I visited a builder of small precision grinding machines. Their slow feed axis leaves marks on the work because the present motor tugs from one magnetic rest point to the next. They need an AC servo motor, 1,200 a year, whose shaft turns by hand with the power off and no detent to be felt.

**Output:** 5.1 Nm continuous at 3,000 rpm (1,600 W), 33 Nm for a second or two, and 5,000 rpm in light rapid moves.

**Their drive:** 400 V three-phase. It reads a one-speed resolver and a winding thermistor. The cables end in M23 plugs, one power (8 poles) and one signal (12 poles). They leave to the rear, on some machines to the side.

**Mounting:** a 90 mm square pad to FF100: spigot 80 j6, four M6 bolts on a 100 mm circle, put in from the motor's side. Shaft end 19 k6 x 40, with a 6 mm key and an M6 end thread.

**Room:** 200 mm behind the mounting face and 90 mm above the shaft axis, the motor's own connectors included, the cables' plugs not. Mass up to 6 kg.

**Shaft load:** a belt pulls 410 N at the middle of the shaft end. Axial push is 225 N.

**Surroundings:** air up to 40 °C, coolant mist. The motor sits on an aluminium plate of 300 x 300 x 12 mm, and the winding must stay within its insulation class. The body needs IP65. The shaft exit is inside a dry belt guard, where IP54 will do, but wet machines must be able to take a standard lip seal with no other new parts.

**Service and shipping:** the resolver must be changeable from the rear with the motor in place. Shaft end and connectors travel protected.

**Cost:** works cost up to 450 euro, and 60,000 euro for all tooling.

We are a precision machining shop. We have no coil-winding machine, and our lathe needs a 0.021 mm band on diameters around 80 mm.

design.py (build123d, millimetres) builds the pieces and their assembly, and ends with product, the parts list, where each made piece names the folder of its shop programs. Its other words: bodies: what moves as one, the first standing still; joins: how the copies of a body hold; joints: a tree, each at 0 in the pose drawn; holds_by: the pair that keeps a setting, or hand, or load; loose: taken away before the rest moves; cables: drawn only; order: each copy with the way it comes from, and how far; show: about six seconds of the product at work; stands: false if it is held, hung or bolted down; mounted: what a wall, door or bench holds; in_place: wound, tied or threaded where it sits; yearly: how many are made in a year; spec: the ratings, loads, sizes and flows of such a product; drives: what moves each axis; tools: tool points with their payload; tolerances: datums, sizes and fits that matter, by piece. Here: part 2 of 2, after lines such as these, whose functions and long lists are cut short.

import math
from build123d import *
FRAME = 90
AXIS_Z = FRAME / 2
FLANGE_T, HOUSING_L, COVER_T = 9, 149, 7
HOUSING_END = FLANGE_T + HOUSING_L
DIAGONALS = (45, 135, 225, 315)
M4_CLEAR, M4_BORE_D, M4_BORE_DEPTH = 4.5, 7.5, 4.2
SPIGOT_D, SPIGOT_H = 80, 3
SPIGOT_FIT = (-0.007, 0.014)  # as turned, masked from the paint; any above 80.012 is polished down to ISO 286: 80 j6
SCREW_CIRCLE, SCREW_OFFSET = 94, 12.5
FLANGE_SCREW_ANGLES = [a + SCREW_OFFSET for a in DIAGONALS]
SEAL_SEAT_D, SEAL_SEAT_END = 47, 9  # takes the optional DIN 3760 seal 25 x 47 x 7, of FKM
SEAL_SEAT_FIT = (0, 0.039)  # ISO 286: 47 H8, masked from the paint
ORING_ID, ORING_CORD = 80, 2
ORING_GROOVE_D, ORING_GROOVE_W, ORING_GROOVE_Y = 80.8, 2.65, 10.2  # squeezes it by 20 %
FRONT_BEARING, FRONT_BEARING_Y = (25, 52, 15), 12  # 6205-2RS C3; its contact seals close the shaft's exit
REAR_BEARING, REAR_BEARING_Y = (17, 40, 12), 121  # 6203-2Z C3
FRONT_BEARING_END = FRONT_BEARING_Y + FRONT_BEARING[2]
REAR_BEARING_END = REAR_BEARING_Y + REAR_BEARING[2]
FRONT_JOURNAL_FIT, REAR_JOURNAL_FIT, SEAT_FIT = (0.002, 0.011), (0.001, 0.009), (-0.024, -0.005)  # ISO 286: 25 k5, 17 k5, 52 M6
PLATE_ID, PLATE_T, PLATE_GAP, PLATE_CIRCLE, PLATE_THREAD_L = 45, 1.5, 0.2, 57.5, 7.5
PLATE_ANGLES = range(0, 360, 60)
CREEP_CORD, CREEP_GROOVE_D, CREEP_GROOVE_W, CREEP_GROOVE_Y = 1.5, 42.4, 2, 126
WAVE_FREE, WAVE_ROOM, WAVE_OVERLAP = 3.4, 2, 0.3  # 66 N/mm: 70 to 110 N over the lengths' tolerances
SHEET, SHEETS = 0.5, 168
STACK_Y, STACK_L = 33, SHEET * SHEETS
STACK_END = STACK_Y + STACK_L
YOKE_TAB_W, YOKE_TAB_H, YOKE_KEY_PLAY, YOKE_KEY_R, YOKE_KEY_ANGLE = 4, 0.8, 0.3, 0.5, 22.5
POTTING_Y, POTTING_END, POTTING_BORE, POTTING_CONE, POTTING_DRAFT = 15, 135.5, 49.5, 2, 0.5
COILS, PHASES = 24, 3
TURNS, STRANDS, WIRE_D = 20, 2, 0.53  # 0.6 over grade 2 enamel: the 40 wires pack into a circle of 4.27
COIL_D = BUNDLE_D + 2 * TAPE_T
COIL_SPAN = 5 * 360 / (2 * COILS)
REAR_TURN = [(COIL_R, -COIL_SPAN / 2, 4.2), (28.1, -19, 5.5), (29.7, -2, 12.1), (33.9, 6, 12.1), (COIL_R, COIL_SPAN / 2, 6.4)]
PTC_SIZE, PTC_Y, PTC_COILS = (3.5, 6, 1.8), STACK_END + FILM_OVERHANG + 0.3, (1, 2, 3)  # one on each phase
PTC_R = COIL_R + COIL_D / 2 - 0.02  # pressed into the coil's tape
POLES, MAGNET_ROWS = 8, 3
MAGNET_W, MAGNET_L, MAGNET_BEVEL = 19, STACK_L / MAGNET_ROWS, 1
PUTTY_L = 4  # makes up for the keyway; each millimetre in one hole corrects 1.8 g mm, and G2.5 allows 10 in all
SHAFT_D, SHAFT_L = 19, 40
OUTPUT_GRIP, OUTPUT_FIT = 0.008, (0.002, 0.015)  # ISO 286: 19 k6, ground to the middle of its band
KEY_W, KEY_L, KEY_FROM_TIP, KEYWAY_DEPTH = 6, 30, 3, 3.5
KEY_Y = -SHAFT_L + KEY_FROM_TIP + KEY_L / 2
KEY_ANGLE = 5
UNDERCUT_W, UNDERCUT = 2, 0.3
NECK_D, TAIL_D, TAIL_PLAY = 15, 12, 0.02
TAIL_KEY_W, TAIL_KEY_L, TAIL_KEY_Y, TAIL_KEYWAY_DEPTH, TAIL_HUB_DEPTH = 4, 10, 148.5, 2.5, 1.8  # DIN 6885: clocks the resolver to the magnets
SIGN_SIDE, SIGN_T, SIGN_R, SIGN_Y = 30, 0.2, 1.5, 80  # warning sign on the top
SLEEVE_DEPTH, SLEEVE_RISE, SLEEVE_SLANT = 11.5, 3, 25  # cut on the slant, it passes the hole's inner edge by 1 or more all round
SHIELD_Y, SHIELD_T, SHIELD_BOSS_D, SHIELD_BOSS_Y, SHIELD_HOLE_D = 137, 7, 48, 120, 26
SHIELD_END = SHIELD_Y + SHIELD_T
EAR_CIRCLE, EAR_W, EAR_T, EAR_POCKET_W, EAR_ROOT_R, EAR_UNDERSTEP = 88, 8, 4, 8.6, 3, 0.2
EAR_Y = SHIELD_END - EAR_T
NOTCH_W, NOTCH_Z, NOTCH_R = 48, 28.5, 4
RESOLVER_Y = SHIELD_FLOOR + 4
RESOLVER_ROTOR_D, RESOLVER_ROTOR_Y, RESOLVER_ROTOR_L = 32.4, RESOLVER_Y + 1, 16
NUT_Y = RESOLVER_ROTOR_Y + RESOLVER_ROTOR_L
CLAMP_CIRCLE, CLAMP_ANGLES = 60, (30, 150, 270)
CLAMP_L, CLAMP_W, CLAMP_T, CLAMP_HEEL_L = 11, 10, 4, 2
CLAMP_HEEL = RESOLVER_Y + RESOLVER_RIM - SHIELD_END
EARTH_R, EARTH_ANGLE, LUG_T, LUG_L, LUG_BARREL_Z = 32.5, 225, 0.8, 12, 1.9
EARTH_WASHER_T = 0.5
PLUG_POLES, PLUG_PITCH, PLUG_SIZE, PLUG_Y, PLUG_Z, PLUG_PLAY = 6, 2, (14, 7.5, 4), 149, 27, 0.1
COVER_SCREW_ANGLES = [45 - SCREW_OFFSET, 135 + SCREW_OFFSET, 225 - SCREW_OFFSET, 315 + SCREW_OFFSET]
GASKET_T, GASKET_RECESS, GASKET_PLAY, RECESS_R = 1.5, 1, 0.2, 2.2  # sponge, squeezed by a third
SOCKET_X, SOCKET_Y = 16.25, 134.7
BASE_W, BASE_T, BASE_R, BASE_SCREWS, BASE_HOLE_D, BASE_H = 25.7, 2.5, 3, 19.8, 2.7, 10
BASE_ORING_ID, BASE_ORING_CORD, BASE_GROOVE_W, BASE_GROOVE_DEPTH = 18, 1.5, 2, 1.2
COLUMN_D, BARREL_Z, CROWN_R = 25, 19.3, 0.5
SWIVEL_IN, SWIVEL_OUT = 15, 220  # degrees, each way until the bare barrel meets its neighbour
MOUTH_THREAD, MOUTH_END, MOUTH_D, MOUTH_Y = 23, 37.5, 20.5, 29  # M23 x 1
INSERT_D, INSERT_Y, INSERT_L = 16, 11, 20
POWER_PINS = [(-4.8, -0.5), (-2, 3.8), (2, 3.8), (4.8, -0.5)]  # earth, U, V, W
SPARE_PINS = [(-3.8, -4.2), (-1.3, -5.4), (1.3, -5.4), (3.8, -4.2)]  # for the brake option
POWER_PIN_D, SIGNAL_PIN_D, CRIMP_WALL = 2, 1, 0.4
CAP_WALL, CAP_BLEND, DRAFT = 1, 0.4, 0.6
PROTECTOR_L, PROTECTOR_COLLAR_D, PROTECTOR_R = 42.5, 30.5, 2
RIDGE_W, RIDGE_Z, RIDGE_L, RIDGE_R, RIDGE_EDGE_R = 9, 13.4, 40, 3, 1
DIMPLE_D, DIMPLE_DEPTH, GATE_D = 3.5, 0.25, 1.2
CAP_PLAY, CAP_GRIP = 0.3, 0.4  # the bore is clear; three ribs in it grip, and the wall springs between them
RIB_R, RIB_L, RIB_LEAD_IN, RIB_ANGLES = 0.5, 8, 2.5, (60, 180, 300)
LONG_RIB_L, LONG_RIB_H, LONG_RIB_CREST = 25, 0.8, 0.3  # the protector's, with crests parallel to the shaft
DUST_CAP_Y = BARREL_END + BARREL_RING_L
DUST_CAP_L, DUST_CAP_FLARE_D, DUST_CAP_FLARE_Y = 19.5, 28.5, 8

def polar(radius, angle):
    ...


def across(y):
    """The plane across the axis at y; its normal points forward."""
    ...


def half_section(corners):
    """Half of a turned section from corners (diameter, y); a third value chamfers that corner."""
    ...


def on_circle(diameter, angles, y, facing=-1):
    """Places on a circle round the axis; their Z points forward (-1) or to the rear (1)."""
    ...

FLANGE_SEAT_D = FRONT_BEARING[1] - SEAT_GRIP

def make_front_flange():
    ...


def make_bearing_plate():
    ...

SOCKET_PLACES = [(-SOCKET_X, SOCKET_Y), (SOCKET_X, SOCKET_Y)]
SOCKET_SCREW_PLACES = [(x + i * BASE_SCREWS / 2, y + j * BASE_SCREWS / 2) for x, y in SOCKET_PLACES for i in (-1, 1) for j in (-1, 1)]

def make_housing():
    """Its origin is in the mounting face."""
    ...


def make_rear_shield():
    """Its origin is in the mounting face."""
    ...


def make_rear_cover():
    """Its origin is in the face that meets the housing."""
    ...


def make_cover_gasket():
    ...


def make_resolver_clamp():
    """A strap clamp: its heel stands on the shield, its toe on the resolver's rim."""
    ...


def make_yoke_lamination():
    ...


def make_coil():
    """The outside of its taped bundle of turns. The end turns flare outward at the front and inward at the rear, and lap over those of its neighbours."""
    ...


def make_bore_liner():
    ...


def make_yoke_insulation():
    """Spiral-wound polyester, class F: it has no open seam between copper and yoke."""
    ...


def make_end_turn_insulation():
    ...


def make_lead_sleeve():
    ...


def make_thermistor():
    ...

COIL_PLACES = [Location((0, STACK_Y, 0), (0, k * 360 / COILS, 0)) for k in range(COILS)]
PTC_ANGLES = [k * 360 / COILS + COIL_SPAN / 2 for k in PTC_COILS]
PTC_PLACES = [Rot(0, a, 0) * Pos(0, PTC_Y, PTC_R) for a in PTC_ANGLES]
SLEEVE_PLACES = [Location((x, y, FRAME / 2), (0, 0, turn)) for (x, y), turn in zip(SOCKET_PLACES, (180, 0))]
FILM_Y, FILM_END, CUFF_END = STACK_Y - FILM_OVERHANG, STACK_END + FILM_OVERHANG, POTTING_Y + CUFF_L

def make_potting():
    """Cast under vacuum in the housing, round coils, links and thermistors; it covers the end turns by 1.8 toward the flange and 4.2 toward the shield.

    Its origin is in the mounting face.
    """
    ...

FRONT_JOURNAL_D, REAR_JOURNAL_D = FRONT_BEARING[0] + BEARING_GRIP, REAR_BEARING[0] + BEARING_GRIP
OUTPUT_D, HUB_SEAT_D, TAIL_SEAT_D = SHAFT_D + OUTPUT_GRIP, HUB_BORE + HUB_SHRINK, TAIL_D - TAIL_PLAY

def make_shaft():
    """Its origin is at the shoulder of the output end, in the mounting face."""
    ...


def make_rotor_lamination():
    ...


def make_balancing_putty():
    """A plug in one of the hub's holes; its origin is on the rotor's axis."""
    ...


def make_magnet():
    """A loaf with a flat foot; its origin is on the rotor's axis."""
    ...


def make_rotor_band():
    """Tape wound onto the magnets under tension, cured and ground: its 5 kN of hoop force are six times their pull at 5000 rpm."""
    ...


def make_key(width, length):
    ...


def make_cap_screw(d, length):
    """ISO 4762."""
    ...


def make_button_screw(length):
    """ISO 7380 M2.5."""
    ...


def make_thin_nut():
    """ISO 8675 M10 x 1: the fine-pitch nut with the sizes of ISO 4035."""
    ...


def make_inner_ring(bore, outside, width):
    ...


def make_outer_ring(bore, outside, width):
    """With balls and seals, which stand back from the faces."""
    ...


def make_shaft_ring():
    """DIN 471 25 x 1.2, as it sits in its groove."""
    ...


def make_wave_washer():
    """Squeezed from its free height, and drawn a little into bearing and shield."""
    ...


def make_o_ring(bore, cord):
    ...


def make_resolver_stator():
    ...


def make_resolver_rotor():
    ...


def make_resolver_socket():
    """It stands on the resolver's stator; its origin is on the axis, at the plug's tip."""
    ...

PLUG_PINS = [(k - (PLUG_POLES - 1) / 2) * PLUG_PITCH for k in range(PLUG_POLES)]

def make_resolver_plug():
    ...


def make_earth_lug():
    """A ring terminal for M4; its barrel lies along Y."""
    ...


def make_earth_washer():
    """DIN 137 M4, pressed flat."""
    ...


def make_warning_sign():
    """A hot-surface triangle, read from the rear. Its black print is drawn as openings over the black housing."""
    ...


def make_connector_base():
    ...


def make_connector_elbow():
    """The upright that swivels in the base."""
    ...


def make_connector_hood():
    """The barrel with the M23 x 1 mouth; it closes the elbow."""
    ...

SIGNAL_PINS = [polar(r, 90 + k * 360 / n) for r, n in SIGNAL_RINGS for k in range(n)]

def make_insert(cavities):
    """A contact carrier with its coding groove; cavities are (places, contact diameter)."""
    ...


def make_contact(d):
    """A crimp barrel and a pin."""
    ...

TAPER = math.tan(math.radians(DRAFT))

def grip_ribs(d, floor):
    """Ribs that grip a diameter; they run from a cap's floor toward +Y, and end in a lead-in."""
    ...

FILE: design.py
def long_ribs(floor):
    """The protector's ribs: their flanks have draft, their crests grip the shaft evenly, and they end in a lead-in."""
    crest = (SHAFT_D - CAP_GRIP) / 2
    root, end = crest + LONG_RIB_H, floor + LONG_RIB_L
    with BuildPart() as rib:
        for y, width, height in ((floor, LONG_RIB_CREST + 2 * LONG_RIB_L * TAPER, LONG_RIB_H), (end, LONG_RIB_CREST, LONG_RIB_H),
                                 (end + RIB_LEAD_IN, LONG_RIB_CREST / 2, LONG_RIB_H / 10)):
            with BuildSketch(across(y)):
                Polygon((width / 2, root - height), ((width + height / 2) / 2, root), (-(width + height / 2) / 2, root), (-width / 2, root - height), align=None)
        loft(ruled=True)
    return [Rot(0, a, 0) * rib.part for a in RIB_ANGLES]


def protector_body(wall):
    """The sleeve with its ridge for the key: the outside (wall 0), or the room inside it."""
    mouth_r = (SHAFT_D + CAP_PLAY) / 2 + SHAFT_L * TAPER + CAP_WALL - wall
    with BuildPart() as ridge:
        with BuildSketch(across(0)):
            Rectangle(RIDGE_W - 2 * wall + 2 * RIDGE_L * TAPER, RIDGE_Z - wall + RIDGE_L * TAPER, align=(Align.CENTER, Align.MIN))
        extrude(amount=RIDGE_L - wall, taper=DRAFT)
        fillet(faces().sort_by(Axis.Y)[0].edges().sort_by(Axis.X)[::3], RIDGE_R - wall)
        if not wall:
            fillet(faces().sort_by(Axis.Z)[-1].edges().sort_by(Axis.Y)[:-1], RIDGE_EDGE_R)
    with BuildPart() as body:
        with BuildSketch(across(0)):
            Circle(mouth_r)
        extrude(amount=PROTECTOR_L - wall, taper=DRAFT)
        fillet(edges().sort_by(Axis.Y)[0], PROTECTOR_R - wall)
        add(ridge.part)
        if not wall:
            fillet([e for e in edges(Select.NEW) if e.center().Y < -CAP_WALL], CAP_BLEND)
    return body.part


def make_shaft_protector():
    with BuildPart() as protector:
        add(protector_body(0))
        with BuildSketch(across(0)):
            Circle(PROTECTOR_COLLAR_D / 2)
        extrude(amount=CAP_WALL, taper=2 * DRAFT)
        fillet(faces().filter_by(Axis.Y).sort_by(Axis.Y)[-2].inner_wires().edges(), CAP_BLEND)  # root of the collar
        add(protector_body(CAP_WALL), mode=Mode.SUBTRACT)
        add(long_ribs(CAP_WALL - PROTECTOR_L))
        tip, floor = -PROTECTOR_L, DIMPLE_DEPTH - PROTECTOR_L  # a dimple round the gate's pip
        revolve(half_section([(GATE_D, tip), (DIMPLE_D, tip), (DIMPLE_D - 1, floor), (GATE_D + 0.2, floor)]), Axis.Y, mode=Mode.SUBTRACT)
    return protector.part


DUST_CAP_DEPTH = MOUTH_END - DUST_CAP_Y
DUST_CAP_BORE = MOUTH_THREAD + CAP_PLAY
DUST_CAP_D = DUST_CAP_BORE + 2 * CAP_WALL
DUST_CAP_SECTION = [
    (DUST_CAP_BORE + 2 * DUST_CAP_DEPTH * TAPER, 0), (DUST_CAP_D, 0), (DUST_CAP_D + 2 * DUST_CAP_FLARE_Y * TAPER, DUST_CAP_FLARE_Y),
    (DUST_CAP_FLARE_D - 0.1, DUST_CAP_L - 1.5), (DUST_CAP_FLARE_D, DUST_CAP_L), (DUST_CAP_FLARE_D - 2 * CAP_WALL, DUST_CAP_L),
    (DUST_CAP_BORE + CAP_WALL, DUST_CAP_DEPTH + CAP_WALL), (0, DUST_CAP_DEPTH + CAP_WALL), (0, DUST_CAP_DEPTH), (DUST_CAP_BORE, DUST_CAP_DEPTH)]


def make_dust_cap():
    with BuildPart() as cap:
        with BuildSketch():
            add(half_section(DUST_CAP_SECTION))
            fillet([v for v in vertices() if v.X > 0 and DUST_CAP_DEPTH - 0.1 < v.Y < DUST_CAP_DEPTH + CAP_WALL + 0.1], CAP_BLEND)  # both sides of the floor
        revolve(axis=Axis.Y)
        add([Rot(0, 0, 180) * rib for rib in grip_ribs(MOUTH_THREAD, -DUST_CAP_DEPTH)])
    return cap.part


# ---------------------------------------------------------------- Assembly

def at(y=0, turn=0):
    """A place on the axis, turned about it."""
    return Location((0, y, AXIS_Z), (0, turn, 0))


REARWARD, FORWARD = Rot(-90, 0, 0), Rot(90, 0, 0)
POWER, SIGNAL = (Pos(x, y, FRAME) for x, y in SOCKET_PLACES)
LUG_PLACE = at(SHIELD_END, -EARTH_ANGLE) * Pos(EARTH_R, 0, 0) * REARWARD
MAGNET_PLACES = [[at(STACK_Y + row * MAGNET_L, KEY_ANGLE + pole * 360 / POLES) for pole in range(first, POLES, 2) for row in range(MAGNET_ROWS)] for first in (0, 1)]

if __name__ == "__main__":
    yoke_sheet, rotor_sheet, coil, magnet = make_yoke_lamination(), make_rotor_lamination(), make_coil(), make_magnet()
    clamp, dust_cap, thermistor, sleeve = make_resolver_clamp(), make_dust_cap(), make_thermistor(), make_lead_sleeve()
    base, elbow, hood = make_connector_base(), make_connector_elbow(), make_connector_hood()
    base_seal = make_o_ring(BASE_ORING_ID, BASE_ORING_CORD)
    power_pin, small_pin = make_contact(POWER_PIN_D), make_contact(SIGNAL_PIN_D)
    flange_screw, rear_screw = make_cap_screw(4, 16), make_cap_screw(4, 10)
    clamp_screw, base_screw, plate_screw = make_cap_screw(3, 10), make_button_screw(6), make_button_screw(8)
    putty = make_balancing_putty()
    assembly = Compound(children=[
        at() * make_housing(),  # Housing-1
        at() * make_front_flange(),  # Front flange-1
        at() * make_rear_shield(),  # Rear shield-1
        at(HOUSING_END) * make_rear_cover(),  # Rear cover-1
        at(HOUSING_END + GASKET_RECESS - GASKET_T) * REARWARD * make_cover_gasket(),  # Cover gasket-1
        at(ORING_GROOVE_Y + ORING_GROOVE_W / 2) * REARWARD * make_o_ring(ORING_ID, ORING_CORD),  # Flange O-ring-1
        *[at() * place * flange_screw for place in on_circle(SCREW_CIRCLE, FLANGE_SCREW_ANGLES, M4_BORE_DEPTH)],  # Flange screw
        *[at() * place * rear_screw for place in on_circle(EAR_CIRCLE, DIAGONALS, SHIELD_END, 1)],  # Shield screw
        *[at(HOUSING_END) * place * rear_screw for place in on_circle(SCREW_CIRCLE, COVER_SCREW_ANGLES, COVER_T - M4_BORE_DEPTH, 1)],  # Cover screw
        *[at(STACK_Y + k * SHEET, YOKE_KEY_ANGLE) * REARWARD * yoke_sheet for k in range(SHEETS)],  # Yoke lamination
        *[at() * place * coil for place in COIL_PLACES],  # Coil
        at(POTTING_Y) * make_bore_liner(),  # Bore liner-1
        at(FILM_Y) * make_yoke_insulation(),  # Yoke insulation-1
        at(POTTING_Y) * make_end_turn_insulation(),  # End turn insulation-1
        *[at() * place * thermistor for place in PTC_PLACES],  # Thermistor
        *[at() * place * sleeve for place in SLEEVE_PLACES],  # Lead sleeve
        at() * make_potting(),  # Potting-1
        at(0, KEY_ANGLE) * make_shaft(),  # Shaft-1
        at(KEY_Y, KEY_ANGLE) * Pos(0, 0, SHAFT_D / 2 - KEYWAY_DEPTH) * make_key(KEY_W, KEY_L),  # Key-1
        at(TAIL_KEY_Y, KEY_ANGLE) * Pos(0, 0, TAIL_D / 2 - TAIL_KEYWAY_DEPTH) * make_key(TAIL_KEY_W, TAIL_KEY_L),  # Resolver key-1
        *[at(STACK_Y + (k + 1) * SHEET, KEY_ANGLE) * FORWARD * rotor_sheet for k in range(SHEETS)],  # Rotor lamination
        *[place * magnet for place in MAGNET_PLACES[0]],  # North magnet
        *[place * magnet for place in MAGNET_PLACES[1]],  # South magnet
        at(STACK_Y, KEY_ANGLE) * make_rotor_band(),  # Rotor band-1
        *[at(y, KEY_ANGLE) * FORWARD * putty for y in (STACK_Y + PUTTY_L, STACK_END)],  # Balancing putty
        at(FRONT_BEARING_Y) * REARWARD * make_inner_ring(*FRONT_BEARING),  # Front bearing inner-1
        at(FRONT_BEARING_Y) * REARWARD * make_outer_ring(*FRONT_BEARING),  # Front bearing outer-1
        at(REAR_BEARING_Y) * REARWARD * make_inner_ring(*REAR_BEARING),  # Rear bearing inner-1
        at(REAR_BEARING_Y) * REARWARD * make_outer_ring(*REAR_BEARING),  # Rear bearing outer-1
        at(FRONT_BEARING_END) * REARWARD * make_bearing_plate(),  # Bearing plate-1
        *[at() * place * plate_screw for place in on_circle(PLATE_CIRCLE, PLATE_ANGLES, FRONT_BEARING_END + PLATE_T, 1)],  # Plate screw
        at(CREEP_GROOVE_Y + CREEP_GROOVE_W / 2) * REARWARD * make_o_ring(REAR_BEARING[1], CREEP_CORD),  # Bearing O-ring-1
        at(FRONT_BEARING_Y, -DIAGONALS[0]) * FORWARD * make_shaft_ring(),  # Shaft retaining ring-1
        at(REAR_BEARING_END - WAVE_OVERLAP / 2) * REARWARD * make_wave_washer(),  # Wave washer-1
        at(RESOLVER_Y) * make_resolver_stator(),  # Resolver stator-1
        at(PLUG_Y) * make_resolver_socket(),  # Resolver socket-1
        at(PLUG_Y) * make_resolver_plug(),  # Resolver plug-1
        at(RESOLVER_ROTOR_Y, KEY_ANGLE) * make_resolver_rotor(),  # Resolver rotor-1
        at(NUT_Y) * REARWARD * make_thin_nut(),  # Resolver nut-1
        *[at(SHIELD_END + CLAMP_HEEL, -a) * Pos(CLAMP_CIRCLE / 2, 0, 0) * REARWARD * clamp for a in CLAMP_ANGLES],  # Resolver clamp
        *[at() * place * clamp_screw for place in on_circle(CLAMP_CIRCLE, CLAMP_ANGLES, SHIELD_END + CLAMP_HEEL + CLAMP_T, 1)],  # Clamp screw
        LUG_PLACE * make_earth_lug(),  # Earth lug-1
        LUG_PLACE * Pos(0, 0, LUG_T) * make_earth_washer(),  # Earth washer-1
        LUG_PLACE * Pos(0, 0, LUG_T + EARTH_WASHER_T) * make_cap_screw(4, 8),  # Earth screw-1
        POWER * base,  # Power base-1
        POWER * elbow,  # Power elbow-1
        POWER * hood,  # Power hood-1
        POWER * Pos(0, INSERT_Y, BARREL_Z) * make_insert([(POWER_PINS, POWER_PIN_D), (SPARE_PINS, SIGNAL_PIN_D)]),  # Power insert-1
        *[POWER * Pos(x, INSERT_Y, BARREL_Z + z) * power_pin for x, z in POWER_PINS],  # Power contact
        *[POWER * Pos(x, INSERT_Y, BARREL_Z + z) * small_pin for x, z in SPARE_PINS],  # Spare contact
        SIGNAL * base,  # Signal base-1
        SIGNAL * elbow,  # Signal elbow-1
        SIGNAL * hood,  # Signal hood-1
        SIGNAL * Pos(0, INSERT_Y, BARREL_Z) * make_insert([(SIGNAL_PINS, SIGNAL_PIN_D)]),  # Signal insert-1
        *[SIGNAL * Pos(x, INSERT_Y, BARREL_Z + z) * small_pin for x, z in SIGNAL_PINS],  # Signal contact
        *[socket * Pos(0, 0, BASE_GROOVE_DEPTH / 2) * base_seal for socket in (POWER, SIGNAL)],  # Connector O-ring
        *[Pos(x, y, FRAME + BASE_T) * base_screw for x, y in SOCKET_SCREW_PLACES],  # Connector screw
        Pos(0, SIGN_Y, FRAME) * make_warning_sign(),  # Warning sign-1
        *[socket * Pos(0, DUST_CAP_Y, BARREL_Z) * dust_cap for socket in (POWER, SIGNAL)],  # Dust cap
        at(0, KEY_ANGLE) * make_shaft_protector(),  # Shaft protector-1
    ])


# ---------------------------------------------------------------- Product

def copies(name, count):
    return [f"{name}-{k + 1}" for k in range(count)]


def made(folder, material, finish, **more):
    return {"folder": folder, "material": material, "finish": finish, **more}


def bought(name, material, finish, grams, **more):
    return {"bought": name, "material": material, "finish": finish, "grams": grams, **more}


def bearing_fit(nominal, drawn, y, limits):
    """A journal or seat on the axis, with its limits counted from the size as drawn."""
    return {"at": [0, y, drawn / 2], "size": [round(nominal + limit - drawn, 3) for limit in limits]}


def stacked(names, way, travel):
    return [{"put": [name], "from": way, "travel": travel} for name in names]


def outward(angle):
    """The radial direction at an angle from the top, toward +X."""
    x, z = polar(1, 90 - angle)
    return [x, 0, z]


BLACK = "#1b1b1d paint"
FRONT, REAR, UP = [0, -1, 0], [0, 1, 0], [0, 0, 1]
YOKE, HUB, WINDING = copies("Yoke lamination", SHEETS), copies("Rotor lamination", SHEETS), copies("Coil", COILS)
MAGNETS = {f"{kind} magnet-{pole // 2 * MAGNET_ROWS + row + 1}": (pole, row) for first, kind in enumerate(("North", "South"))
           for pole in range(first, POLES, 2) for row in range(MAGNET_ROWS)}
OVER_UNDERCUT = round(UNDERCUT_W / SHEET)
TUCKED = 2  # each coil laps over the one before; the last ones are worked in under the first
PUTTY, SLEEVES = copies("Balancing putty", 2), copies("Lead sleeve", 2)
THERMISTORS = copies("Thermistor", len(PTC_COILS))
POWER_CONTACTS = copies("Power contact", len(POWER_PINS)) + copies("Spare contact", len(SPARE_PINS))
SIGNAL_CONTACTS = copies("Signal contact", len(SIGNAL_PINS))
POWER_SOCKET = "M23 angled rotatable power receptacle, 8 poles, 630 V 30 A"
SIGNAL_SOCKET = "M23 angled rotatable signal receptacle, 12 poles, 160 V 7 A"
RESOLVER = "frameless resolver size 21 with keyway and 6-pole socket, one speed, 10 V 4.5 kHz, ratio 0.5"
MAGNET = "NdFeB N48SH loaf magnet 19 x 7.7 x 28, nickel plated, "
GREASE = "high-temperature polyurea grease, -40 to 160 C"
FRONT_BALLS = f"ball bearing 6205-2RS C3, 25 x 52 x 15, FKM seals, {GREASE}"
REAR_BALLS = f"ball bearing 6203-2Z C3, 17 x 40 x 12, {GREASE}"


# ---- Output: 160 turns a phase in 0.63 T give 1.2 N m/A, and 360 V at 5000 rpm; a hot phase has 2.3 ohm.
# Heat: at 5.1 N m and 3000 rpm the copper loses 130 W, eddies in the wire 9, the yoke 16 and the bearings 19; at the stall
# torque of 5.5 N m the copper loses 140 W. On an aluminium plate of 300 x 300 x 12 the housing rises 0.41 K/W, and the potted
# winding 0.16 K/W above it: 93 K at the rated point, of the 105 that class F allows.

# ---- Wiring. The external drive supplies everything; it holds the fuses, the current limit and safe torque-off.
# Power connector: 400 V three-phase, 4.6 A at stall and 28 A peak, by three 1 mm2 leads to the winding
#   (eight coils in series a phase, joined in star); earth by a fourth lead to the lug on the bare shield.
# Signal connector: resolver excitation 10 V 4.5 kHz 50 mA (two wires), sine and cosine 5 V (four wires), all by the resolver's plug;
#   three thermistors in series, 2.5 V at most, to the drive's over-temperature input (two wires).
# The sleeved links and the roots of the phase and thermistor leads are cast into the potting, which grips them.
# Each lead is 40 longer than drawn, to be crimped outside and to follow the swivel
POWER_LEAD_D, SIGNAL_LEAD_D, LINK_D = 2, 1, 1.1
OUTER, INNER = 0, 1  # a coil's two ends
FIRST_COIL = 22
NOSE_Y = STACK_END + REAR_TURN[2][2] + COIL_D / 2
LINK_RADII, LINK_LEVELS = (34.9, 28.6), (NOSE_Y + 0.6, NOSE_Y + 1.8)
PTC_LEAD_R, PTC_END = PTC_R + PTC_SIZE[2] / 2, PTC_Y + PTC_SIZE[1]
DOWN = (0, 0, -1)


def round_axis(radius, angle, y):
    """A point at an angle from the top, toward +X."""
    x, z = polar(radius, 90 - angle)
    return x, y, AXIS_Z + z


def along_circle(angle, way=1, rise=0):
    x, z = polar(way, -angle)
    return x, rise, z


def coil_end(k, end):
    """Radius and angle at which one end of the k-th coil after the first leaves its rear nose."""
    radius, angle, _ = REAR_TURN[3 if end == OUTER else 2]
    return radius, (FIRST_COIL + k) * 360 / COILS + angle


def wire(d, colour, way):
    """A wire round the axis, through (radius, angle, y, rise)."""
    return {"d": d, "finish": f"{colour} plastic",
            "through": [["stator", round_axis(radius, angle, y), along_circle(angle, rise=rise)] for radius, angle, y, rise in way]}


def link(k):
    """To the phase's next coil, one pole on. Like ends are joined, so that the current turns the other way round it."""
    end = (INNER, OUTER)[k % 2]
    (radius, a), (_, b), track, (low, high) = coil_end(k, end), coil_end(k + PHASES, end), LINK_RADII[end], LINK_LEVELS
    return wire(LINK_D, "#d8c48a", [(radius, a, NOSE_Y, 0.3), (track, a + 11, low, 0), (track, a + 19, low, 0),
                                    (track, a + 31, high, 0), (radius, b, NOSE_Y, -0.5)])


def star_link(k):
    """Joins the free ends of two of the last three coils."""
    (r0, a), (r1, b) = coil_end(k, (INNER, OUTER)[k % 2]), coil_end(k + 1, (OUTER, INNER)[k % 2])
    return wire(LINK_D, "#d8c48a", [(r0, a, NOSE_Y, 0.3), ((r0 + r1) / 2, (a + b) / 2, LINK_LEVELS[0], 0), (r1, b, NOSE_Y, -0.3)])


def phase_end(k):
    """Where a phase begins. The middle one lies 60 electrical degrees from the others, and is fed the other way round."""
    return round_axis(*coil_end(k, (OUTER, INNER)[k % 2]), NOSE_Y + 0.3)


def lead(side, pin, d, colour, *way):
    """From a contact's crimp down the connector's elbow and through the sleeve, then along its own way."""
    (x0, y0), body = SOCKET_PLACES[side], ("power connector", "signal connector")[side]
    x, y = x0 + 0.85 * pin[0], y0 - 0.85 * pin[1] - (d - SIGNAL_LEAD_D)
    return {"d": d, "finish": f"{colour} plastic", "through": [
        [body, (x0 + pin[0], y0 + INSERT_Y, FRAME + BARREL_Z + pin[1]), FRONT],
        [body, (x, y, FRAME + BARREL_Z + pin[1] - (y0 + INSERT_Y - y)), DOWN],
        ["stator", (x, y, FRAME - 2), DOWN],
        *[["stator", point, heading] for point, heading in way]]}


def sleeve_mouth(x):
    """The height of a sleeve's slanted end."""
    return FRAME - SLEEVE_DEPTH - (abs(x) - SOCKET_X) * math.tan(math.radians(SLEEVE_SLANT))


def resolver_lead(k, colour):
    """Out of the sleeve behind the potting, through the shield's notch, and in a loop over the socket to the plug."""
    x, pin, end, z = 12 + 1.2 * k, PLUG_PINS[k], PLUG_Y + PLUG_SIZE[1], AXIS_Z + PLUG_Z
    return lead(1, SIGNAL_PINS[RESOLVER_PINS[k]], SIGNAL_LEAD_D, colour,
                ((x, SHIELD_Y, sleeve_mouth(x) + 1), (0, 0.3, -1)), ((x, EAR_Y + 1, sleeve_mouth(x) - 2), REAR),
                ((pin, end, z + 2 * LOOP_R), REAR), ((pin, end + LOOP_R, z + LOOP_R), DOWN), ((pin, end, z), FRONT))


LOOP_R = 3.3
RESOLVER_PINS, PTC_PINS = (2, 3, 4, 5, 6, 7), (0, 8)
LUG_MOUTH = (LUG_PLACE * Pos(0, LUG_L, LUG_BARREL_Z)).position
CABLES = [
    lead(0, POWER_PINS[0], POWER_LEAD_D, "#7fae2a",
         ((-16.5, SHIELD_Y + 0.3, sleeve_mouth(16.5) + 1.5), (0.1, 0.5, -1)), ((-16, SHIELD_END - 1, AXIS_Z + NOTCH_Z + 1.5), REAR),
         (round_axis(34.3, -48, 153.5), along_circle(-48, -1)),
         (round_axis(34.3, -70, 153.5), along_circle(-70, -1)), (tuple(LUG_MOUTH), along_circle(90 - EARTH_ANGLE, -1))),
    lead(0, POWER_PINS[1], POWER_LEAD_D, "red", (round_axis(37.3, -29, 132), (0, 0.3, -1)), (phase_end(0), (0.6, -0.1, -1))),
    lead(0, POWER_PINS[2], POWER_LEAD_D, "blue", (round_axis(37, -22, 132.5), (0.2, 0.3, -1)), (phase_end(1), (0.6, -0.3, -1))),
    lead(0, POWER_PINS[3], POWER_LEAD_D, "black", (round_axis(36.8, -18, 133), (0.5, 0, -1)), (round_axis(35, -4, 133), (1, 0, 0)), (phase_end(2), (1, -0.5, -0.3))),
    *[link(k) for k in range(COILS - PHASES)],
    *[star_link(k) for k in range(COILS - PHASES, COILS - 1)],
    lead(1, SIGNAL_PINS[PTC_PINS[0]], SIGNAL_LEAD_D, "white", (round_axis(PTC_LEAD_R, 29, PTC_END + 5.5), (0.4, 0, -1)),
         (round_axis(PTC_LEAD_R - 0.8, 32, PTC_END + 3), FRONT), (round_axis(PTC_LEAD_R, PTC_ANGLES[0] - 1.2, PTC_END), FRONT)),
    *[wire(SIGNAL_LEAD_D, "white", [(PTC_LEAD_R, a + 1.2, PTC_END, 3), (PTC_LEAD_R, (a + b) / 2, PTC_END + 3, 0), (PTC_LEAD_R, b - 1.2, PTC_END, -3)])
      for a, b in zip(PTC_ANGLES, PTC_ANGLES[1:])],
    lead(1, SIGNAL_PINS[PTC_PINS[1]], SIGNAL_LEAD_D, "white", (round_axis(PTC_LEAD_R + 0.5, 31, PTC_END + 6), DOWN),
         *[(round_axis(PTC_LEAD_R - 1, a, PTC_END + 6), along_circle(a)) for a in (38, 55)],
         (round_axis(PTC_LEAD_R, PTC_ANGLES[-1] + 1.2, PTC_END), FRONT)),
    *[resolver_lead(k, colour) for k, colour in enumerate(("#c05050", "#d8c860", "red", "black", "yellow", "blue"))],
]

product = {
    "name": "Slotless AC servo motor",
    "yearly": 1200,
    "pieces": {
        "Housing": made("housing", "aluminium 6063-T6", BLACK),
        "Front flange": made("front_flange", "aluminium 6061-T6", BLACK),
        "Rear shield": made("rear_shield", "aluminium 6061-T6", "aluminium"),
        "Rear cover": made("rear_cover", "aluminium 6061-T6", BLACK),
        "Cover gasket": made("cover_gasket", "foam", "black rubber"),  # closed-cell silicone sponge
        "Resolver clamp": made("resolver_clamp", "aluminium 6063-T6", "aluminium"),
        "Yoke lamination": made("yoke_lamination", "electrical steel M400-50A", "steel"),
        "Bearing plate": made("bearing_plate", "spring steel", "steel"),
        # Wire and tape are bought. None of the machines winds: each coil is wound on a bench former, taped and pressed to shape
        "Coil": bought(f"enamelled copper wire IEC 60317-13 grade 2, class 200, {STRANDS} x {WIRE_D}, wound to {TURNS} turns and lapped with polyimide tape",
                       "copper", "copper", 21.5),
        "Potting": bought("ceramic-filled epoxy potting resin, class H, 1.2 W/m K", "epoxy resin", "#3b3f46 plastic", 150),
        "Bore liner": bought("epoxy-glass tube, class F, 64.6 x 0.4, cut to 103", "epoxy glass", "#b5a478 plastic", 15),
        "Yoke insulation": made("yoke_insulation", "PET", "#e8e2cf plastic", flexible=True),
        "End turn insulation": made("end_turn_insulation", "PET", "#e8e2cf plastic", flexible=True),
        # Induction-hardened to at least 55 HRC under the optional seal, from y = 2 to 9, before it is ground
        "Shaft": made("shaft", "alloy steel 42CrMo4", "steel"),
        "Rotor lamination": made("rotor_lamination", "electrical steel M400-50A", "steel"),
        "Shaft protector": made("shaft_protector", "LDPE", "#ecd81e plastic", flexible=True),
        "Dust cap": made("dust_cap", "LDPE", "#d9d9d6 plastic", flexible=True),
        "North magnet": bought(MAGNET + "north outward", "steel", "nickel", 28),
        "South magnet": bought(MAGNET + "south outward", "steel", "nickel", 28),
        "Rotor band": bought("epoxy-glass banding tape, class H", "epoxy glass", "#b5a478 plastic", 9, flexible=True),
        "Balancing putty": bought("two-part epoxy resin balancing putty, class H", "epoxy resin", "#1f7fa6 plastic", 0.4),
        "Front bearing inner": bought(FRONT_BALLS, "bearing steel 100Cr6", "steel", 38),
        "Front bearing outer": bought(FRONT_BALLS, "bearing steel 100Cr6", "steel", 92),
        "Rear bearing inner": bought(REAR_BALLS, "bearing steel 100Cr6", "steel", 18),
        "Rear bearing outer": bought(REAR_BALLS, "bearing steel 100Cr6", "steel", 48),
        "Shaft retaining ring": bought("retaining ring DIN 471 25 x 1.2", "spring steel", "steel", 2, flexible=True),
        "Wave washer": bought(f"wave spring washer 39 x 33 x 0.5 for bearing 6203, free height {WAVE_FREE}, 90 N at {WAVE_ROOM}",
                              "spring steel", "blackened steel", 1.3, flexible=True),
        "Key": bought("parallel key DIN 6885 A 6 x 6 x 30", "steel C45", "steel", 8),
        "Resolver key": bought("parallel key DIN 6885 A 4 x 4 x 10", "steel C45", "steel", 1.1),
        "Resolver stator": bought(RESOLVER, "steel", "steel", 150),
        "Resolver socket": bought(RESOLVER, "PA6-GF30 V0", "#2a2a2c plastic", 0.7),
        "Resolver plug": bought("keyed crimp plug, 6 poles, 2 mm pitch, with latch, 50 V 2 A, 130 C", "PA6-GF30 V0", "#e6e2d4 plastic", 0.6),
        "Resolver rotor": bought(RESOLVER, "steel", "steel", 80),
        "Resolver nut": {"bought": "ISO4035 M10x1"},  # with this pitch it is sold as ISO 8675
        "Thermistor": bought("PTC thermistor DIN 44081, 150 C, in shrink sleeve", "PET", "#3a62b0 plastic", 0.1),

        "Lead sleeve": bought("silicone sleeving 12.5 x 0.7, cut on the slant", "silicone", "#b0452f rubber", 0.5),
        "Earth lug": bought("ring terminal DIN 46234 M4, 1 mm2", "copper", "tin", 0.7),
        "Warning sign": bought("hot-surface warning sign ISO 7010 W017, side 30, self-adhesive polyester for 150 C", "PET", "#f4c20d plastic", 0.1, flexible=True),
        "Flange O-ring": {"bought": "ORING 80x2", "material": "rubber FKM"},
        "Bearing O-ring": {"bought": "ORING 40x1.5", "material": "rubber FKM"},
        "Connector O-ring": {"bought": "ORING 18x1.5", "material": "rubber FKM"},
        # Screws and nut are set with thread locker; the earth screw goes in dry, on its spring washer
        "Flange screw": {"bought": "ISO4762 M4x16", "finish": "blackened steel"},  # 12.9 at 3.3 N m: the joint holds 150 N m
        "Plate screw": {"bought": "ISO7380 M2.5x8"},
        "Shield screw": {"bought": "ISO4762 M4x10"},
        "Cover screw": {"bought": "ISO4762 M4x10", "finish": "blackened steel"},
        "Clamp screw": {"bought": "ISO4762 M3x10"},
        "Earth washer": {"bought": "DIN137 M4"},
        "Earth screw": {"bought": "ISO4762 M4x8"},
        "Connector screw": {"bought": "ISO7380 M2.5x6", "finish": "blackened steel"},
        "Power base": bought(POWER_SOCKET, "zinc", BLACK, 16),
        "Power elbow": bought(POWER_SOCKET, "zinc", BLACK, 31),
        "Power hood": bought(POWER_SOCKET, "zinc", BLACK, 44),
        "Power insert": bought(POWER_SOCKET, "PA6-GF30 V0", "#d06a1c plastic", 5),
        "Power contact": bought(POWER_SOCKET, "brass", "gold", 1),
        "Spare contact": bought(POWER_SOCKET, "brass", "gold", 0.4),
        "Signal base": bought(SIGNAL_SOCKET, "zinc", BLACK, 16),
        "Signal elbow": bought(SIGNAL_SOCKET, "zinc", BLACK, 31),
        "Signal hood": bought(SIGNAL_SOCKET, "zinc", BLACK, 44),
        "Signal insert": bought(SIGNAL_SOCKET, "PA6-GF30 V0", "#3f7d45 plastic", 5),
        "Signal contact": bought(SIGNAL_SOCKET, "brass", "gold", 0.4),
    },
    "bodies": {
        "stator": ["Housing-1"],
        "rotor": ["Shaft-1", "Key-1", *HUB, *MAGNETS, "Rotor band-1", "Front bearing inner-1", "Rear bearing inner-1",
                  "Shaft retaining ring-1", "Resolver key-1", "Resolver rotor-1", "Resolver nut-1", *PUTTY],
        "power connector": ["Power elbow-1", "Power hood-1", "Power insert-1", *POWER_CONTACTS],
        "signal connector": ["Signal elbow-1", "Signal hood-1", "Signal insert-1", *SIGNAL_CONTACTS],
        "protector": ["Shaft protector-1"],
        "power cap": ["Dust cap-1"],
        "signal cap": ["Dust cap-2"],
    },
    "joins": [
        *[[sheet, "Housing-1", "press"] for sheet in YOKE[:-OVER_UNDERCUT]],  # the housing is heated and shrunk on
        *[[a, b, "glue"] for stack in (YOKE, HUB) for a, b in zip(stack, stack[1:])],  # bonding varnish
        *[[sheet, "Shaft-1", "press"] for sheet in HUB[OVER_UNDERCUT:]],  # the hub is heated and shrunk on
        # A magnet is bonded to all the sheets under it, and the film to the whole yoke; one sheet is named
        *[[name, HUB[(2 * row + 1) * SHEETS // (2 * MAGNET_ROWS)], "glue"] for name, (pole, row) in MAGNETS.items()],
        ["Yoke insulation-1", YOKE[SHEETS // 2], "glue"],
        *[["Rotor band-1", name, "glue"] for name in MAGNETS],
        *[[name, sheet, "glue"] for name, sheet in zip(PUTTY, (HUB[1], HUB[-2]))],
        *[[coil, "Bore liner-1", "glue"] for coil in WINDING],
        ["End turn insulation-1", "Housing-1", "glue"],
        ["Warning sign-1", "Housing-1", "glue"],
        *[[name, WINDING[k], "glue"] for name, k in zip(THERMISTORS, PTC_COILS)],
        *[[name, "Housing-1", "glue"] for name in SLEEVES],
        *[["Potting-1", name, "glue"] for name in (*WINDING, *THERMISTORS, "Bore liner-1", "Yoke insulation-1", "End turn insulation-1", YOKE[0], "Housing-1")],
        ["Front bearing inner-1", "Shaft-1", "press"],
        ["Rear bearing inner-1", "Shaft-1", "press"],
        ["Front bearing outer-1", "Front flange-1", "press"],
        ["Shaft retaining ring-1", "Shaft-1", "snap"],
        ["Key-1", "Shaft-1", "press"],
        ["Resolver key-1", "Shaft-1", "press"],
        ["Resolver plug-1", "Resolver socket-1", "snap"],
    ],
    "joints": [
        {"name": "shaft", "type": "hinge", "on": "stator", "moves": "rotor", "at": [0, 0, AXIS_Z], "axis": FRONT},
        {"name": "power swivel", "type": "hinge", "on": "stator", "moves": "power connector", "at": [*SOCKET_PLACES[0], FRAME], "axis": UP,
         "range": [-SWIVEL_IN, SWIVEL_OUT], "holds_by": ["Power elbow-1", "Power base-1"]},
        {"name": "signal swivel", "type": "hinge", "on": "stator", "moves": "signal connector", "at": [*SOCKET_PLACES[1], FRAME], "axis": UP,
         "range": [-SWIVEL_OUT, SWIVEL_IN], "holds_by": ["Signal elbow-1", "Signal base-1"]},
        {"name": "protector", "type": "slide", "on": "rotor", "moves": "protector", "at": [0, 0, AXIS_Z], "axis": FRONT, "range": [0, 60], "loose": True},
        *[{"name": f"{side} cap", "type": "slide", "on": f"{side} connector", "moves": f"{side} cap", "at": [x, y + MOUTH_END, FRAME + BARREL_Z],
           "axis": REAR, "range": [0, 30], "loose": True} for side, (x, y) in zip(("power", "signal"), SOCKET_PLACES)],
    ],
    # Rated torque at 3000 rpm; the peak is six times the stall torque, and lasts a second or two
    "drives": [{"joint": "shaft", "by": [WINDING[0], "North magnet-2"], "rated": 5.1, "peak": 33, "speed": 5000 * 6, "brake": False}],
    "tools": [{"on": "Shaft-1", "at": [0, -SHAFT_L / 2, AXIS_Z], "payload_kg": 0}],  # it carries no payload; the shaft's loads stand under spec
    "cables": CABLES,
    "order": [
        {"put": ["Housing-1"]},
        {"group": "yoke", "steps": [{"put": [YOKE[-1]]}, *stacked(YOKE[-2::-1], FRONT, 5)]},
        {"put": ["@yoke"], "from": FRONT, "travel": 115},
        {"put": ["Yoke insulation-1"], "from": FRONT, "travel": 115},
        {"put": ["End turn insulation-1"], "from": FRONT, "travel": 30},
        # The liner sits on the potting mandrel, whose pins space the coils
        {"group": "winding", "steps": [
            {"put": ["Bore liner-1"]},
            *[{"put": [WINDING[k]], "from": outward(k * 360 / COILS + COIL_SPAN / 4), "travel": 25} for k in reversed(range(TUCKED, COILS))],
            # The last two are wound beforehand too, and are bent to go under the first
            *[{"put": [WINDING[k]], "in_place": "wound"} for k in reversed(range(TUCKED))]]},
        # The mandrel carries the winding in: it centres in the housing's two pilots, stops on its front face and is clocked by a screw hole
        {"put": ["@winding"], "from": FRONT, "travel": 130},
        {"put": THERMISTORS, "from": REAR, "travel": 45},
        {"put": SLEEVES, "from": UP, "travel": 20},
        {"put": ["Potting-1"], "in_place": "poured"},
        # All leads are fed up through the sleeves and crimped while the housing is empty; earth lug and resolver plug hang out at its rear
        {"put": copies("Connector O-ring", 2), "from": UP, "travel": 10},
        {"put": ["Power base-1", "Power elbow-1"], "from": UP, "travel": 10},
        {"put": ["Signal base-1", "Signal elbow-1"], "from": UP, "travel": 10},
        *[{"put": [f"Connector screw-{k + 1}"], "path": [[0, 0, 6.1], [1.2 * i, 1.2 * j, 0], [0, 0, 30]]}
          for k, (i, j) in enumerate(2 * [(i, j) for i in (-1, 1) for j in (-1, 1)])],
        {"put": ["Power hood-1", "Power insert-1", *POWER_CONTACTS], "from": REAR, "travel": 30},
        {"put": ["Signal hood-1", "Signal insert-1", *SIGNAL_CONTACTS], "from": REAR, "travel": 30},
        {"group": "flange", "steps": [
            {"put": ["Front flange-1"]},
            {"put": ["Flange O-ring-1"], "from": REAR, "travel": 25},
            {"put": ["Front bearing inner-1", "Front bearing outer-1"], "from": REAR, "travel": 25},
            {"put": ["Bearing plate-1"], "from": REAR, "travel": 10},
            {"put": copies("Plate screw", len(PLATE_ANGLES)), "from": REAR, "travel": 15}]},
        {"group": "hub", "steps": [{"put": [HUB[0]]}, *stacked(HUB[1:], REAR, 5)]},
        {"group": "rotor", "steps": [
            {"put": ["Shaft-1"]},
            {"put": ["@hub"], "from": REAR, "travel": 135},
            # The magnets of a row repel each other: a fixture's two end plates hold them flush with the hub until the glue has set
            *[{"put": [name], "from": outward(KEY_ANGLE + pole * 360 / POLES), "travel": 15} for name, (pole, row) in MAGNETS.items()],
            {"put": ["Rotor band-1"], "in_place": "wound"},
            # The rotor is balanced on its journals to G2.5, in two planes, with putty in the holes at both ends of the hub
            {"put": PUTTY, "in_place": "poured"},
            {"put": ["Rear bearing inner-1", "Rear bearing outer-1"], "from": REAR, "travel": 45},
            {"put": ["Resolver key-1"], "from": outward(KEY_ANGLE), "travel": 10},
            {"put": ["@flange"], "from": FRONT, "travel": 75},
            {"put": ["Shaft retaining ring-1"], "from": FRONT, "travel": 55}]},
        {"put": ["@rotor"], "from": FRONT, "travel": 160},
        {"put": copies("Flange screw", 4), "from": FRONT, "travel": 25},
        {"put": ["Wave washer-1"], "from": REAR, "travel": 35},
        {"group": "shield", "steps": [{"put": ["Rear shield-1"]}, {"put": ["Bearing O-ring-1"], "from": FRONT, "travel": 15}]},
        {"put": ["@shield"], "from": REAR, "travel": 45},  # its open notch passes round the leads
        {"put": copies("Shield screw", 4), "from": REAR, "travel": 30},
        {"put": ["Resolver stator-1", "Resolver socket-1", "Resolver rotor-1"], "from": REAR, "travel": 30},
        {"put": ["Resolver nut-1"], "from": REAR, "travel": 10},
        {"put": ["Resolver plug-1"], "from": REAR, "travel": 15},
        {"put": copies("Resolver clamp", 3), "from": REAR, "travel": 25},
        # Before the clamps are tightened, direct current in two phases locks the rotor, and the resolver's stator is turned until its sine is zero
        {"put": copies("Clamp screw", 3), "from": REAR, "travel": 30},
        {"put": ["Earth lug-1"], "from": REAR, "travel": 25},
        {"put": ["Earth washer-1"], "from": REAR, "travel": 25},
        {"put": ["Earth screw-1"], "from": REAR, "travel": 30},
        {"group": "cover", "steps": [{"put": ["Rear cover-1"]}, {"put": ["Cover gasket-1"], "from": FRONT, "travel": 10}]},
        {"put": ["@cover"], "from": REAR, "travel": 15},
        {"put": copies("Cover screw", 4), "from": REAR, "travel": 20},
        {"put": ["Warning sign-1"], "from": UP, "travel": 10},
        {"put": ["Key-1"], "from": outward(KEY_ANGLE), "travel": 10},
        {"put": ["Shaft protector-1"], "from": FRONT, "travel": 50},
        {"put": copies("Dust cap", 2), "from": REAR, "travel": 20},
    ],
    "show": [
        {"move": {"protector": 60, "power cap": 30, "signal cap": 30}, "seconds": 1},
        {"move": {"power swivel": 90, "signal swivel": -90}, "seconds": 1},
        {"move": {"shaft": 90}, "seconds": 0.5},
        {"move": {"shaft": -180}, "seconds": 0.8},
        {"move": {"shaft": 1080}, "seconds": 2.7},
    ],
    "spec": {
        "size": [FRAME, None, FRAME + BARREL_Z + DUST_CAP_FLARE_D / 2],
        "grams": 5000,
        "volts": 400, "watts": 1600,
        "ip": 65,  # of the enclosure; at the shaft's exit the bearing's seals give IP54, and IP65 with the optional seal in its seat
        "mates": [["Front flange-1", "PCD 100"]],
        "loads": [{"on": "Shaft-1", "newtons": 410, "way": [0, 0, -1], "at": [0, -SHAFT_L / 2, AXIS_Z]},
                  {"on": "Shaft-1", "newtons": 225, "way": REAR, "at": [0, -SHAFT_L, AXIS_Z]},
                  {"joint": "shaft", "newton_metres": 33}],
    },
    "tolerances": {
        "Shaft": {"features": [bearing_fit(FRONT_BEARING[0], FRONT_JOURNAL_D, FRONT_BEARING_Y + FRONT_BEARING[2] / 2, FRONT_JOURNAL_FIT),
                               bearing_fit(REAR_BEARING[0], REAR_JOURNAL_D, REAR_BEARING_Y + REAR_BEARING[2] / 2, REAR_JOURNAL_FIT),
                               bearing_fit(SHAFT_D, OUTPUT_D, (KEY_Y + KEY_L / 2 - UNDERCUT_W) / 2, OUTPUT_FIT)]},
        "Front flange": {"features": [bearing_fit(FRONT_BEARING[1], FLANGE_SEAT_D, FRONT_BEARING_Y + FRONT_BEARING[2] / 2, SEAT_FIT),
                                      bearing_fit(SPIGOT_D, SPIGOT_D, -SPIGOT_H / 2, SPIGOT_FIT),
                                      bearing_fit(SEAL_SEAT_D, SEAL_SEAT_D, SEAL_SEAT_END / 2, SEAL_SEAT_FIT)]},
    },
    "stands": False,
    "mounted": ["Front flange-1"],
}
